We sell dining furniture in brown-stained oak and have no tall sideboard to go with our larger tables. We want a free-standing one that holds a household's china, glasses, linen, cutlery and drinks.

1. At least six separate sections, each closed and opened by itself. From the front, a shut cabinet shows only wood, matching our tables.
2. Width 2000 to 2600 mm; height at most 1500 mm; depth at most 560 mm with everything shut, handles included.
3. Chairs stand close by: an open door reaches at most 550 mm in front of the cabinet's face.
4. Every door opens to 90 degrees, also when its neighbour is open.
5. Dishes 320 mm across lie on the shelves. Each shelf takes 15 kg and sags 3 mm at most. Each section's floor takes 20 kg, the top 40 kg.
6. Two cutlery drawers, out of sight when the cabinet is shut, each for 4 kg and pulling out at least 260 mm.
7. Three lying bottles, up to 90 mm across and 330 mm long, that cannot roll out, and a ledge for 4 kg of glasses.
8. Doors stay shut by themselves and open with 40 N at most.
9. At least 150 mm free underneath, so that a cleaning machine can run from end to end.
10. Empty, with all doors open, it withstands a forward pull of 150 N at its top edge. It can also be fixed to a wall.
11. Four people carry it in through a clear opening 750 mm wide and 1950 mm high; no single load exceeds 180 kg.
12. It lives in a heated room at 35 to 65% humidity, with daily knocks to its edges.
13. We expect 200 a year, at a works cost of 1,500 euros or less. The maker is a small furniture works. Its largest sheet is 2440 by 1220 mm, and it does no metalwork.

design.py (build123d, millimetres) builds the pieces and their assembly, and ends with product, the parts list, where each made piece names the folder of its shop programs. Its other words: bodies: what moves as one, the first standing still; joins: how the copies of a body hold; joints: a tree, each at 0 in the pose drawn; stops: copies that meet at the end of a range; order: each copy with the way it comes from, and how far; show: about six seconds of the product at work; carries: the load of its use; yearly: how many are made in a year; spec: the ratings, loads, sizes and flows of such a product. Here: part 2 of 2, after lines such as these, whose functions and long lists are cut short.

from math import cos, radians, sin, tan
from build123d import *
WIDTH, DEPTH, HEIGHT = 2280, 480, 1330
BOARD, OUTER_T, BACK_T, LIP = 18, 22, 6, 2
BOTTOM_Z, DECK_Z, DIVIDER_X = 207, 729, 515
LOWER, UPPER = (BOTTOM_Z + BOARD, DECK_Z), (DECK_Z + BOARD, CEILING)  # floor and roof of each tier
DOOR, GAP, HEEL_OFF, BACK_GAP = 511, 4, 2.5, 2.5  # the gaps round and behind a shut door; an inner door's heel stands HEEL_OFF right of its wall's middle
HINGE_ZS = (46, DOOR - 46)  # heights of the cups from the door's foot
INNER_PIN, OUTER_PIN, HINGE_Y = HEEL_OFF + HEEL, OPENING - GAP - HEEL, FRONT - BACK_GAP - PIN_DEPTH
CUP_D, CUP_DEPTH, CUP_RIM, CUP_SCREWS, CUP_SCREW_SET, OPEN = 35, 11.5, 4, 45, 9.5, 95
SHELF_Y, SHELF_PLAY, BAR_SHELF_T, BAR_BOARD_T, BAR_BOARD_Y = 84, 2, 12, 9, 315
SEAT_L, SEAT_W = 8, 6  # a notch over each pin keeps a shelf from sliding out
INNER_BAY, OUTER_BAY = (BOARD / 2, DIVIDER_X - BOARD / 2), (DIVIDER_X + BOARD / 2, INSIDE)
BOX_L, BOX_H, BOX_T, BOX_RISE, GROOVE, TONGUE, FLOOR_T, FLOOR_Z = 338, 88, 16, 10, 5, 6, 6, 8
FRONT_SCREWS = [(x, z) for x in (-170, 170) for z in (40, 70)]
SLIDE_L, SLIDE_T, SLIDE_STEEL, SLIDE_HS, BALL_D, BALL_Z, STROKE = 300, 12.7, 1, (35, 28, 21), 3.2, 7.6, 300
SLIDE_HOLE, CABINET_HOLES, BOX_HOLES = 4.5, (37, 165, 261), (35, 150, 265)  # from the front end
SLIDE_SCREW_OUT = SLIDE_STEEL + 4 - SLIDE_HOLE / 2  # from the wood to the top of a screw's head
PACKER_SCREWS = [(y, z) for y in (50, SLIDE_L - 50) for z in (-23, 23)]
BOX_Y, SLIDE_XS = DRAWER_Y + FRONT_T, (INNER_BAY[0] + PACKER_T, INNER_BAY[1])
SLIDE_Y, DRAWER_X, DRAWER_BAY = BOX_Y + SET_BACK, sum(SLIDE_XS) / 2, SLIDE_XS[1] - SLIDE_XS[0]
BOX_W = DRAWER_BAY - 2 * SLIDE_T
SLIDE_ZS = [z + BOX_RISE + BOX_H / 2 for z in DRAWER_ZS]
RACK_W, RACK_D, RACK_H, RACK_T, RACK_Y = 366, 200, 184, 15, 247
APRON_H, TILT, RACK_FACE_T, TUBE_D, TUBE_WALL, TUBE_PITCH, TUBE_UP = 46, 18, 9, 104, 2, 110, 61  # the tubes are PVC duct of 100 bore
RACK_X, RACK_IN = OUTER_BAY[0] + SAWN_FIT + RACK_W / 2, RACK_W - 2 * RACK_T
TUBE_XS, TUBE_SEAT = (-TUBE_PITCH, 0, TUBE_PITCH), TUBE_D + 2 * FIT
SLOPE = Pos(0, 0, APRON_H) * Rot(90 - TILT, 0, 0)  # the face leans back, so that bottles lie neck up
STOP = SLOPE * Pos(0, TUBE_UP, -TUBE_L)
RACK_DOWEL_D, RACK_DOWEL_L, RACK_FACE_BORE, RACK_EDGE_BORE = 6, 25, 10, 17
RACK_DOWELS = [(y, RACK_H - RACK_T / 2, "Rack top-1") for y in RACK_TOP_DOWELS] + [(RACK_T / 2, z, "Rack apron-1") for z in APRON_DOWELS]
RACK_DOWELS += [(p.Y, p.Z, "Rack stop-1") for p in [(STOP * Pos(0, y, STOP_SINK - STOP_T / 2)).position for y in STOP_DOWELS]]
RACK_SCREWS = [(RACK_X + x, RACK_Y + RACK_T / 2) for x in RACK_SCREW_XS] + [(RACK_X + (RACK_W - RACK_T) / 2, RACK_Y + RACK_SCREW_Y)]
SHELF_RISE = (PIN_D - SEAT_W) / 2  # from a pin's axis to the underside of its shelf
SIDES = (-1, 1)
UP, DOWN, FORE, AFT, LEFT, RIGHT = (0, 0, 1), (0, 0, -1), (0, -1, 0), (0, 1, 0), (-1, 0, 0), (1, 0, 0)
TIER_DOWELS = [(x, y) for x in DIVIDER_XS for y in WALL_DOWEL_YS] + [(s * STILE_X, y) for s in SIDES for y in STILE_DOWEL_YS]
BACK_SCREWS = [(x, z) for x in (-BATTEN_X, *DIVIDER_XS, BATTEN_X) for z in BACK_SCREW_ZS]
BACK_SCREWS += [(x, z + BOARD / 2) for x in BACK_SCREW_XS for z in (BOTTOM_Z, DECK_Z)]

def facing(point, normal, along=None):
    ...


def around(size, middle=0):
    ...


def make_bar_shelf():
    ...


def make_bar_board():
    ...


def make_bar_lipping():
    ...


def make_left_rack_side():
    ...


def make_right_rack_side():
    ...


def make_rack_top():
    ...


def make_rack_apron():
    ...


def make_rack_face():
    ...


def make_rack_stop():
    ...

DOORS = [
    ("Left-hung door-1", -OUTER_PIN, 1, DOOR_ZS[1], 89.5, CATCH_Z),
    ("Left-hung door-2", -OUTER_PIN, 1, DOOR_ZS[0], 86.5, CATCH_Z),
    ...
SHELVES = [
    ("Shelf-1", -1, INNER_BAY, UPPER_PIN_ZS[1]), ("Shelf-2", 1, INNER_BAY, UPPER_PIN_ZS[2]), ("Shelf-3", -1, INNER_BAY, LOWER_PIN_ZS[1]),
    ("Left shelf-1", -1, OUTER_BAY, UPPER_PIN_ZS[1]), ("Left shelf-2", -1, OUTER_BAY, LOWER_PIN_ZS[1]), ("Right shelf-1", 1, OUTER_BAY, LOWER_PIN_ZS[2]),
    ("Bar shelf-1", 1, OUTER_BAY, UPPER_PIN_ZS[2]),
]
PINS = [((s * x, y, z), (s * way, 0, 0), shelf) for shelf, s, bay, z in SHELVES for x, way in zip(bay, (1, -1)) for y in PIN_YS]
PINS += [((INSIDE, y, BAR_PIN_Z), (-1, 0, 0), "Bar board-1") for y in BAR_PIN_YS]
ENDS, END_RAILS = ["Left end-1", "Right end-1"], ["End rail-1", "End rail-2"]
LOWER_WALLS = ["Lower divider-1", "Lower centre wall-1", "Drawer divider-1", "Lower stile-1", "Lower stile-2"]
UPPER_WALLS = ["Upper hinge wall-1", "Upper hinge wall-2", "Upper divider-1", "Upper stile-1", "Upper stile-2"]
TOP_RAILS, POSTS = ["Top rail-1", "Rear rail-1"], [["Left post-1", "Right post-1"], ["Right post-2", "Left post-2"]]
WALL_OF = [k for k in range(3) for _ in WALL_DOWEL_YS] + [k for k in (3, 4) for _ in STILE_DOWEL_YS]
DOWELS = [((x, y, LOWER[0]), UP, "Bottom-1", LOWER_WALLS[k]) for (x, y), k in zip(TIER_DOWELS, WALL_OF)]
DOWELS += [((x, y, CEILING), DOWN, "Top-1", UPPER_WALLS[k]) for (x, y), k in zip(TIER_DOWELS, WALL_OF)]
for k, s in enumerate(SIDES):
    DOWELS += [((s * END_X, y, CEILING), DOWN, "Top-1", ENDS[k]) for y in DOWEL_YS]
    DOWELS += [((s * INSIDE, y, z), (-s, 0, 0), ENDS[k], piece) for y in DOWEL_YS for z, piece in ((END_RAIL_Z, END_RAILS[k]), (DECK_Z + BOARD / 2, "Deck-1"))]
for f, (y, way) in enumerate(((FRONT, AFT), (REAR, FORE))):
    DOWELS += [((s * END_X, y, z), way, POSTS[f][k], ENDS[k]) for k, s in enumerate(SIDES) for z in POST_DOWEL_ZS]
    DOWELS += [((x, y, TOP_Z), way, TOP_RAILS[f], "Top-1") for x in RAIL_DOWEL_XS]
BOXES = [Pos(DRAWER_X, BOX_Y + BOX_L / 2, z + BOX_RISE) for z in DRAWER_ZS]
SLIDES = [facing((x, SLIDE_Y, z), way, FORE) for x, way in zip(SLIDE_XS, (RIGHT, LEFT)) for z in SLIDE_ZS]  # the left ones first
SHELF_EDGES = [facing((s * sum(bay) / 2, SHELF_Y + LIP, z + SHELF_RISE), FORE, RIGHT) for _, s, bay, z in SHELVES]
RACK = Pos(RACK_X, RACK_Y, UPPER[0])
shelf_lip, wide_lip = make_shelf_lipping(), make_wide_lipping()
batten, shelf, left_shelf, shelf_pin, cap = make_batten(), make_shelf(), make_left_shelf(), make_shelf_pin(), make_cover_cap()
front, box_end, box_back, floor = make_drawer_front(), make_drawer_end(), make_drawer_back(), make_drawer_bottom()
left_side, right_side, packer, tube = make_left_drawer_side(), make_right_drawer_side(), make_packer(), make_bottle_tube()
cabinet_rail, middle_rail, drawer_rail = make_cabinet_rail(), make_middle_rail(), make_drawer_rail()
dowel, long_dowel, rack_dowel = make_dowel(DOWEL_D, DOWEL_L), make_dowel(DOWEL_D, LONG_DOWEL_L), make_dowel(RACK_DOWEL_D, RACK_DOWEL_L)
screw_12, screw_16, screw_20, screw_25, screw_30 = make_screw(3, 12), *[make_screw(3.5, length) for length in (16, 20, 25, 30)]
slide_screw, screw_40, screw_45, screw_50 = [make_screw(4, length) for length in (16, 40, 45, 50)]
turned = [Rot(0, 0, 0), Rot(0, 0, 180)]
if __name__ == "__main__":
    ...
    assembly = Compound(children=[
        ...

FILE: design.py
        Pos(0, 0, SHELVES[6][3] + SHELF_RISE) * make_bar_shelf(),  # Bar shelf-1
        Pos(0, 0, UPPER[0] + RACK_H) * make_bar_board(),  # Bar board-1

        *[at * Pos(0, BOARD / 2, 0) * shelf_lip for at in SHELF_EDGES[:3]],  # Shelf lipping
        *[at * Pos(0, BOARD / 2, 0) * wide_lip for at in SHELF_EDGES[3:6]],  # Wide lipping
        SHELF_EDGES[6] * Pos(0, BAR_SHELF_T / 2, 0) * make_bar_lipping(),  # Bar lipping-1
        *[facing(p, way) * shelf_pin for p, way, _ in PINS],  # Shelf pin
        *[at * Pos(0, -BOX_L / 2, -BOX_RISE) * front for at in BOXES],  # Drawer front
        *[at * Pos(-BOX_W / 2, 0, 0) * left_side for at in BOXES],  # Left drawer side
        *[at * Pos(BOX_W / 2, 0, 0) * right_side for at in BOXES],  # Right drawer side
        *[at * Pos(0, -BOX_L / 2, 0) * box_end for at in BOXES],  # Drawer end
        *[at * Pos(0, BOX_L / 2, 0) * turned[1] * box_back for at in BOXES],  # Drawer back
        *[at * Pos(0, 0, FLOOR_Z) * floor for at in BOXES],  # Drawer bottom
        *[at * facing((x, BOX_T - BOX_L / 2, z), AFT) * screw_25 for at in BOXES for x, z in FRONT_SCREWS],  # Front screw
        *[Pos(INNER_BAY[0], SLIDE_Y, z) * packer for z in SLIDE_ZS],  # Packer
        *[facing((SLIDE_XS[0], SLIDE_Y + y, level + z), RIGHT) * screw_50 for level in SLIDE_ZS for y, z in PACKER_SCREWS],  # Long screw
        *[at * cabinet_rail for at in SLIDES],  # Cabinet rail
        *[at * middle_rail for at in SLIDES],  # Middle rail
        *[at * drawer_rail for at in SLIDES],  # Drawer rail
        *[at * Pos(-x, 0, SLIDE_SCREW_OUT) * slide_screw for at in SLIDES for x in CABINET_HOLES],  # Runner screw
        *[at * facing((-x, 0, SLIDE_T - SLIDE_SCREW_OUT), DOWN) * slide_screw for at in SLIDES for x in BOX_HOLES],  # Drawer screw
        RACK * Pos(-RACK_IN / 2, 0, 0) * make_left_rack_side(),  # Left rack side-1
        RACK * Pos(RACK_IN / 2, 0, 0) * make_right_rack_side(),  # Right rack side-1
        RACK * Pos(0, 0, RACK_H - RACK_T / 2) * make_rack_top(),  # Rack top-1
        RACK * make_rack_apron(),  # Rack apron-1
        RACK * SLOPE * make_rack_face(),  # Rack face-1
        RACK * STOP * make_rack_stop(),  # Rack stop-1
        *[RACK * STOP * Pos(x, 0, 0) * tube for x in TUBE_XS],  # Bottle tube
        *[RACK * facing((s * (RACK_IN + RACK_FACE_BORE - RACK_EDGE_BORE) / 2, y, z), (s, 0, 0)) * rack_dowel for s in SIDES for y, z, _ in RACK_DOWELS],  # Rack dowel
        *[facing((x, y, DECK_Z), DOWN) * screw_40 for x, y in RACK_SCREWS],  # Rack screw
    ])


def copies(piece, count, lot=0):
    """Names of one lot of copies: copies("Peg", 4, 1) is Peg-5 to Peg-8."""
    return [f"{piece}-{lot * count + k + 1}" for k in range(count)]


def put(names, way, travel=60):
    return {"put": names, "from": list(way), "travel": travel}


def dowels(*into):
    """The dowels that go into the faces of these pieces."""
    return [f"Dowel-{k}" for k, dowel in enumerate(DOWELS, 1) if dowel[2] in into]


def glue_on(lippings, way):
    """Bare, oversize lippings go on a bare board."""
    return {**put(lippings, way), "then": "trim flush and ease; after the last lipping, sand and finish with the board"}

def lipped(*boards):
    """Steps that lip these boards aside."""
    return [{"group": name, "steps": [{"put": [name]}, *[glue_on([lip], way) for lip, core, way in LIPPINGS if core == name]]} for name in boards]


def groups(names):
    return [f"@{name}" for name in names]


def slide_stage(body, on, at, between, **more):
    joints.append({"name": body, "type": "slide", "on": on, "moves": body, "at": at, "axis": list(FORE), "range": [0, STROKE / 2], **more})
    stops.append({"joint": body, "at": STROKE / 2, "between": between})


def made(material, finish, *names):
    return {n: {"folder": n.lower().replace(" ", "_").replace("-", "_"), "material": material, "finish": finish} for n in names}


RACK_BOARDS, RACK_SIDES = ["Rack face-1", "Rack stop-1", "Rack apron-1", "Rack top-1"], ["Left rack side-1", "Right rack side-1"]
BOTTLE_WAY = (0, -cos(radians(TILT)), sin(radians(TILT)))
STAGES = ("left slide", "right slide", "drawer")  # each runs half of the stroke
SHELF_NAMES = [shelf[0] for shelf in SHELVES]
LIPPINGS = [("Top lipping-1", "Top-1", LEFT), ("Top lipping-2", "Top-1", RIGHT)]  # lipping, board, the way that its edge looks
LIPPINGS += [(lip, core, FORE) for lip, core in zip(
    copies("Floor lipping", 2) + copies("Lower lipping", 3) + copies("Upper lipping", 3) + copies("Shelf lipping", 3) + copies("Wide lipping", 3) + ["Bar lipping-1"],
    ["Bottom-1", "Deck-1", *LOWER_WALLS[:3], *UPPER_WALLS[:3], *SHELF_NAMES])]
bodies, joints, stops = {"case": []}, [], []
joins = [[f"Dowel-{k}", piece, "glue"] for k, dowel in enumerate(DOWELS, 1) for piece in dowel[2:]]
joins += [[*pair, "glue"] for pair in dict.fromkeys(dowel[2:] for dowel in DOWELS)]
joins += [[f"Long dowel-{n}", piece, "glue"] for n, k in enumerate(WALL_OF, 1) for piece in ("Deck-1", LOWER_WALLS[k], UPPER_WALLS[k])]
joins += [[lip, core, "glue"] for lip, core, _ in LIPPINGS]
joins += [[wall, "Deck-1", "glue"] for wall in LOWER_WALLS + UPPER_WALLS]
joins += [[f"{tier} stile-{k + 1}", POSTS[0][k], "glue"] for tier in ("Lower", "Upper") for k in (0, 1)]
joins += [[f"Batten-{k + 1}", ENDS[k], "glue"] for k in (0, 1)]
joins += [["Back-1", name, "glue"] for name in ["Bottom-1", "Deck-1", *copies("Batten", 2), *LOWER_WALLS[:3], *UPPER_WALLS[:3]]]  # it carries the span
joins += [[name, "Bottom-1", "glue"] for name in copies("Cover cap", 4)]
joins += [[shelf, f"Shelf pin-{k}", "rests"] for k, (_, _, shelf) in enumerate(PINS, 1)] + [["Bar board-1", "Rack top-1", "rests"]]
joins += [[name, side, "glue"] for name in RACK_BOARDS for side in RACK_SIDES] + [["Rack face-1", name, "glue"] for name in RACK_BOARDS[2:]]
joins += [[name, piece, "glue"] for k, side in enumerate(RACK_SIDES)
          for name, dowel in zip(copies("Rack dowel", len(RACK_DOWELS), k), RACK_DOWELS) for piece in (side, dowel[2])]
joins += [[tube, name, "glue"] for tube in copies("Bottle tube", 3) for name in RACK_BOARDS[:2]]

order = [{"put": ["Bottom-1"]}, glue_on(["Floor lipping-1"], FORE), put(dowels("Bottom-1"), UP),
         *lipped(*LOWER_WALLS[:3]), put(groups(LOWER_WALLS[:3]), UP), put(LOWER_WALLS[3:], UP),
         *lipped("Deck-1"), put(["@Deck-1"], UP), put(copies("Long dowel", len(TIER_DOWELS)), UP),
         *lipped(*UPPER_WALLS[:3]), put(groups(UPPER_WALLS[:3]), UP), put(UPPER_WALLS[3:], UP)]
for k, (out, inward) in enumerate(((LEFT, RIGHT), (RIGHT, LEFT))):
    order += [{"group": f"end {k + 1}", "steps": [{"put": [ENDS[k]]}, put(dowels(ENDS[k]), inward), put([END_RAILS[k]], inward)]},
              put([f"@end {k + 1}"], out, 100)]
order += [put(copies("Bottom screw", 4), UP), put(copies("Cover cap", 4), UP), put(dowels("Top-1"), UP), *lipped("Top-1"), put(["@Top-1"], UP),
          put(copies("Packer", 2), RIGHT), put(copies("Long screw", 2 * len(PACKER_SCREWS)), RIGHT, 80),
          {"group": "rack", "steps": [
              {"put": ["Rack stop-1"]}, put(copies("Bottle tube", 3), BOTTLE_WAY), put(["Rack face-1"], BOTTLE_WAY),
              put(["Rack apron-1"], DOWN), put(["Rack top-1"], UP), put(copies("Rack dowel", len(RACK_DOWELS)), LEFT), put(RACK_SIDES[:1], LEFT),
              put(copies("Rack dowel", len(RACK_DOWELS), 1), RIGHT), put(RACK_SIDES[1:], RIGHT)]},
          put(["@rack"], FORE, DEPTH), put(copies("Rack screw", len(RACK_SCREWS)), DOWN),
          *[put([f"Shelf pin-{k}" for k, pin in enumerate(PINS, 1) if pin[1] == way], way, 20) for way in (LEFT, RIGHT)],
          *lipped(*SHELF_NAMES),
          {"put": ["Bar board-1", *groups(SHELF_NAMES)], "path": [[0, 0, SEAT_W], [0, DEPTH, 0]]},  # from behind; once the back is on, all shelves pass their doors tilted
          put(copies("Batten", 2), AFT), put(copies("Batten screw", 2), RIGHT), put(copies("Batten screw", 2, 1), LEFT),
          put(["Back-1"], AFT), put(copies("Back screw", len(BACK_SCREWS)), AFT)]
for f, (out, inward, left, right) in enumerate(((FORE, AFT, LEFT, RIGHT), (AFT, FORE, RIGHT, LEFT))):
    rails, posts, pegs = [TOP_RAILS[f], f"Lower rail-{f + 1}"], [f"Left post-{f + 1}", f"Right post-{f + 1}"], copies("Peg", 4, f)
    joins += [[rail, name, "glue"] for rail in rails for name in posts] + [[rails[1], "Bottom-1", "glue"]]
    joins += [[name, piece, "glue"] for k, name in enumerate(pegs) for piece in (posts[k // 2], rails[0])]
    order += [{"group": f"frame {f + 1}", "steps": [{"put": [posts[0]]}, put(rails, right), put([posts[1]], right), put(pegs, out),
                                                    put(dowels(rails[0], *posts), inward)]}, put([f"@frame {f + 1}"], out)]
for k, (slab, pin_x, hand, foot, angle, _) in enumerate(DOORS):
    name, wall = f"door {k + 1}", (hand, 0, 0)
    back = (hand * sin(radians(angle)), cos(radians(angle)), 0)
    out = (hand * cos(radians(angle)), -sin(radians(angle)), 0)
    head, sole, sides = copies("Head lipping", 1, k) + copies("Corner lipping", 1, k), copies("Foot lipping", 1, k), copies("Side lipping", 2, k)
    grip, plate, catch = copies("Pull", 1, k), copies("Strike", 1, k), copies("Catch housing", 1, k) + copies("Catch magnet", 1, k)
    arms, cups = copies("Hinge arm", 2, k), copies("Hinge cup", 2, k)
    bodies[name] = [slab, *head, *sole, *sides, *grip, *plate, *cups, *copies("Cup screw", 4, k), *copies("Pull screw", 2, k), *copies("Strike screw", 2, k)]
    joins += [[piece, slab, "glue"] for piece in head + sole + sides + grip]
    joints.append({"name": name, "type": "hinge", "on": "case", "moves": name, "at": [pin_x, HINGE_Y, foot + HINGE_ZS[0]],
                   "axis": [0, 0, -hand], "range": [-angle, OPEN - angle]})
    stops += [{"joint": name, "at": -angle, "between": [plate[0], catch[1]]}, {"joint": name, "at": OPEN - angle, "between": [cups[0], arms[0]]}]
    order += [put(catch, (-hand, 0, 0)), put(copies("Catch screw", 2, k), (-hand, 0, 0)),
              {"group": name, "steps": [{"put": [slab]}, glue_on(head, UP), glue_on(sole, DOWN), glue_on(sides[:1], [-c for c in out]), glue_on(sides[1:], out),
                                        put(grip, UP), put(copies("Pull screw", 2, k), UP),
                                        put(plate, back), *[put(list(pair), back) for pair in zip(arms, cups)],
                                        put(copies("Strike screw", 2, k) + copies("Cup screw", 4, k), back)]},
              put([f"@{name}"], out, DOOR + 80), put(copies("Hinge screw", 4, k), wall, 150)]
for k, level in enumerate(SLIDE_ZS):
    name, face, base = f"drawer {k + 1}", f"Drawer front-{k + 1}", f"Drawer bottom-{k + 1}"
    sides, ends = [f"Left drawer side-{k + 1}", f"Right drawer side-{k + 1}"], [f"Drawer end-{k + 1}", f"Drawer back-{k + 1}"]
    pair, stages = (k, k + len(SLIDE_ZS)), [f"{stage} {k + 1}" for stage in STAGES[:2]]
    fixed, middles, rails = [[f"{rail} rail-{n + 1}" for n in pair] for rail in ("Cabinet", "Middle", "Drawer")]
    bodies.update({stage: [rail] for stage, rail in zip(stages, middles)})
    front_screws, rail_screws = copies("Front screw", len(FRONT_SCREWS), k), [copies("Drawer screw", len(BOX_HOLES), n) for n in pair]
    bodies[name] = [face, base, *sides, *ends, *rails, *front_screws, *rail_screws[0], *rail_screws[1]]
    joins += [[a, b, "glue"] for a in sides for b in ends] + [[base, piece, "glue"] for piece in sides + ends] + [[f"Packer-{k + 1}", LOWER_WALLS[1], "glue"]]
    # the drawer draws the middle rails out, then runs on in them; the stops and the release catch lie inside the slides
    at_left, at_right = [[x, SLIDE_Y, level] for x in around(DRAWER_BAY - SLIDE_T, DRAWER_X)]
    slide_stage(stages[0], "case", at_left, [middles[0], fixed[0]])
    slide_stage(stages[1], "case", at_right, [middles[1], fixed[1]], after={stages[0]: STROKE / 2})
    slide_stage(name, stages[0], at_left, [rails[0], middles[0]], after=dict.fromkeys(stages, STROKE / 2))
    stops += [{"joint": stages[0], "at": 0, "between": [rails[0], fixed[0]]}]  # shut, the drawer's rails lie on the buffers, as the middle ones do
    stops += [{"joint": stage, "at": 0, "between": between} for stage, *between in zip(stages, middles, fixed)]
    box = [{"put": [base]}, put(ends[:1], FORE), put(ends[1:], AFT), put(sides[:1], LEFT), put(sides[1:], RIGHT), put([face], FORE), put(front_screws, AFT)]
    for s, (out, inward) in enumerate(((LEFT, RIGHT), (RIGHT, LEFT))):
        order += [put([fixed[s], middles[s]], inward), put(copies("Runner screw", len(CABINET_HOLES), pair[s]), inward)]
        box += [put([rails[s]], out), put(rail_screws[s], out)]
    order += [{"group": name, "steps": box}, put([f"@{name}"], FORE, BOX_Y + BOX_L)]

STAIN = "teak"
HINGE, CATCH = "concealed hinge, round white 35 mm cup, slotted System 32 plate, half overlay, unsprung, 95 deg", "magnetic catch 46 x 22, 3 kg"
SLIDE = "full-extension ball slide 300 x 35 x 12.7, with end stops, rubber rear buffer and release catch, 25 kg a pair"
product = {
    "name": "Eight-door oak highboard",
    "yearly": 200,
    "pieces": {
        **made("oak", STAIN, "Left post", "Right post", "Top rail", "Rear rail", "Lower rail", "Peg", "End rail", "Batten",
               "Lower stile", "Upper stile", "Pull", "Drawer front", "Packer"),
        **made("oak", STAIN, *[f"{edge} lipping" for edge in ("Top", "Floor", "Lower", "Upper", "Shelf", "Wide", "Side", "Foot", "Head", "Corner")]),
        **made("plywood", STAIN, "Top", "Bottom", "Deck", "Left end", "Right end", "Back", "Lower divider", "Lower centre wall", "Drawer divider",
               "Upper divider", "Upper hinge wall", "Left-hung door", "Right-hung door", "Drawer bay door",
               "Shelf", "Left shelf", "Right shelf", "Drawer bottom"),
        **made("beech", "beech", "Left drawer side", "Right drawer side", "Drawer end", "Drawer back", "Cover cap"),
        **made("beech", "white paint", "Bar lipping"),
        **made("plywood", "#c4c2cc paint", "Bar shelf"),
        **made("plywood", "#d2bb8e paint", "Bar board", "Left rack side", "Right rack side", "Rack top", "Rack apron", "Rack face"),
        **made("plywood", "black paint", "Rack stop"),
        **made("PVC", "black plastic", "Bottle tube"),
        "Hinge arm": {"bought": HINGE, "material": "mild steel", "finish": "nickel-plated steel", "grams": 48},
        "Hinge cup": {"bought": HINGE, "material": "mild steel", "finish": "white paint", "grams": 19},
        **{f"{rail} rail": {"bought": SLIDE, "material": "zinc steel", "finish": "zinc steel", "grams": grams} for rail, grams in (("Cabinet", 111), ("Middle", 105), ("Drawer", 84))},
        "Catch housing": {"bought": CATCH, "material": "ABS", "finish": "white plastic", "grams": 5},
        "Catch magnet": {"bought": CATCH, "material": "ferrite magnet between mild steel poles", "finish": "zinc steel", "grams": 20},
        "Strike": {"bought": "steel strike plate 38 x 22", "material": "mild steel", "finish": "zinc steel", "grams": 8},
        "Shelf pin": {"bought": "shelf support pin 5 x 16, steel, 15 kg", "material": "mild steel", "finish": "nickel", "grams": 2.7},
        "Dowel": {"bought": "wood dowel 8 x 30, beech, fluted", "material": "beech", "finish": "beech", "grams": 1},
        "Long dowel": {"bought": "wood dowel 8 x 50, beech, fluted", "material": "beech", "finish": "beech", "grams": 1.7},
        "Rack dowel": {"bought": "wood dowel 6 x 25, beech, fluted", "material": "beech", "finish": "beech", "grams": 0.5},
        **{name: {"bought": f"WOOD {size}"} for name, size in (
            ("Cup screw", "3.5x16"), ("Catch screw", "3x12"), ("Strike screw", "3x12"), ("Hinge screw", "3.5x16"), ("Pull screw", "3.5x30"), ("Back screw", "3.5x20"),
            ("Front screw", "3.5x25"), ("Runner screw", "4x16"), ("Drawer screw", "4x16"),
            ("Bottom screw", "4x40"), ("Rack screw", "4x40"), ("Batten screw", "4x45"), ("Long screw", "4x50"))},
    },
    "bodies": bodies, "joins": joins, "joints": joints, "stops": stops, "order": order,
    "carries": [{"on": ["Top-1"], "newtons": 500}, *[{"on": [name], "newtons": 900} for name in ("Bottom-1", "Deck-1")],
                *[{"on": [name], "newtons": 200} for name in SHELF_NAMES], *[{"on": [name], "newtons": 50} for name in ["Bar board-1", *copies("Drawer bottom", 2)]]],
    "show": [{"move": {f"door {k}": -d[4] for k, d in enumerate(DOORS, 1)}, "seconds": 1.8},
             {"move": {f"door {k}": 0 for k in range(1, len(DOORS) + 1)}, "seconds": 1.8},
             {"move": {f"{stage} {k}": out / 2 for k, out in ((1, STROKE), (2, 170)) for stage in STAGES}, "seconds": 1.2},
             {"move": {f"{stage} {k}": 0 for k in (1, 2) for stage in STAGES}, "seconds": 1.2}],
    "spec": {"size": [WIDTH, None, HEIGHT]},
}
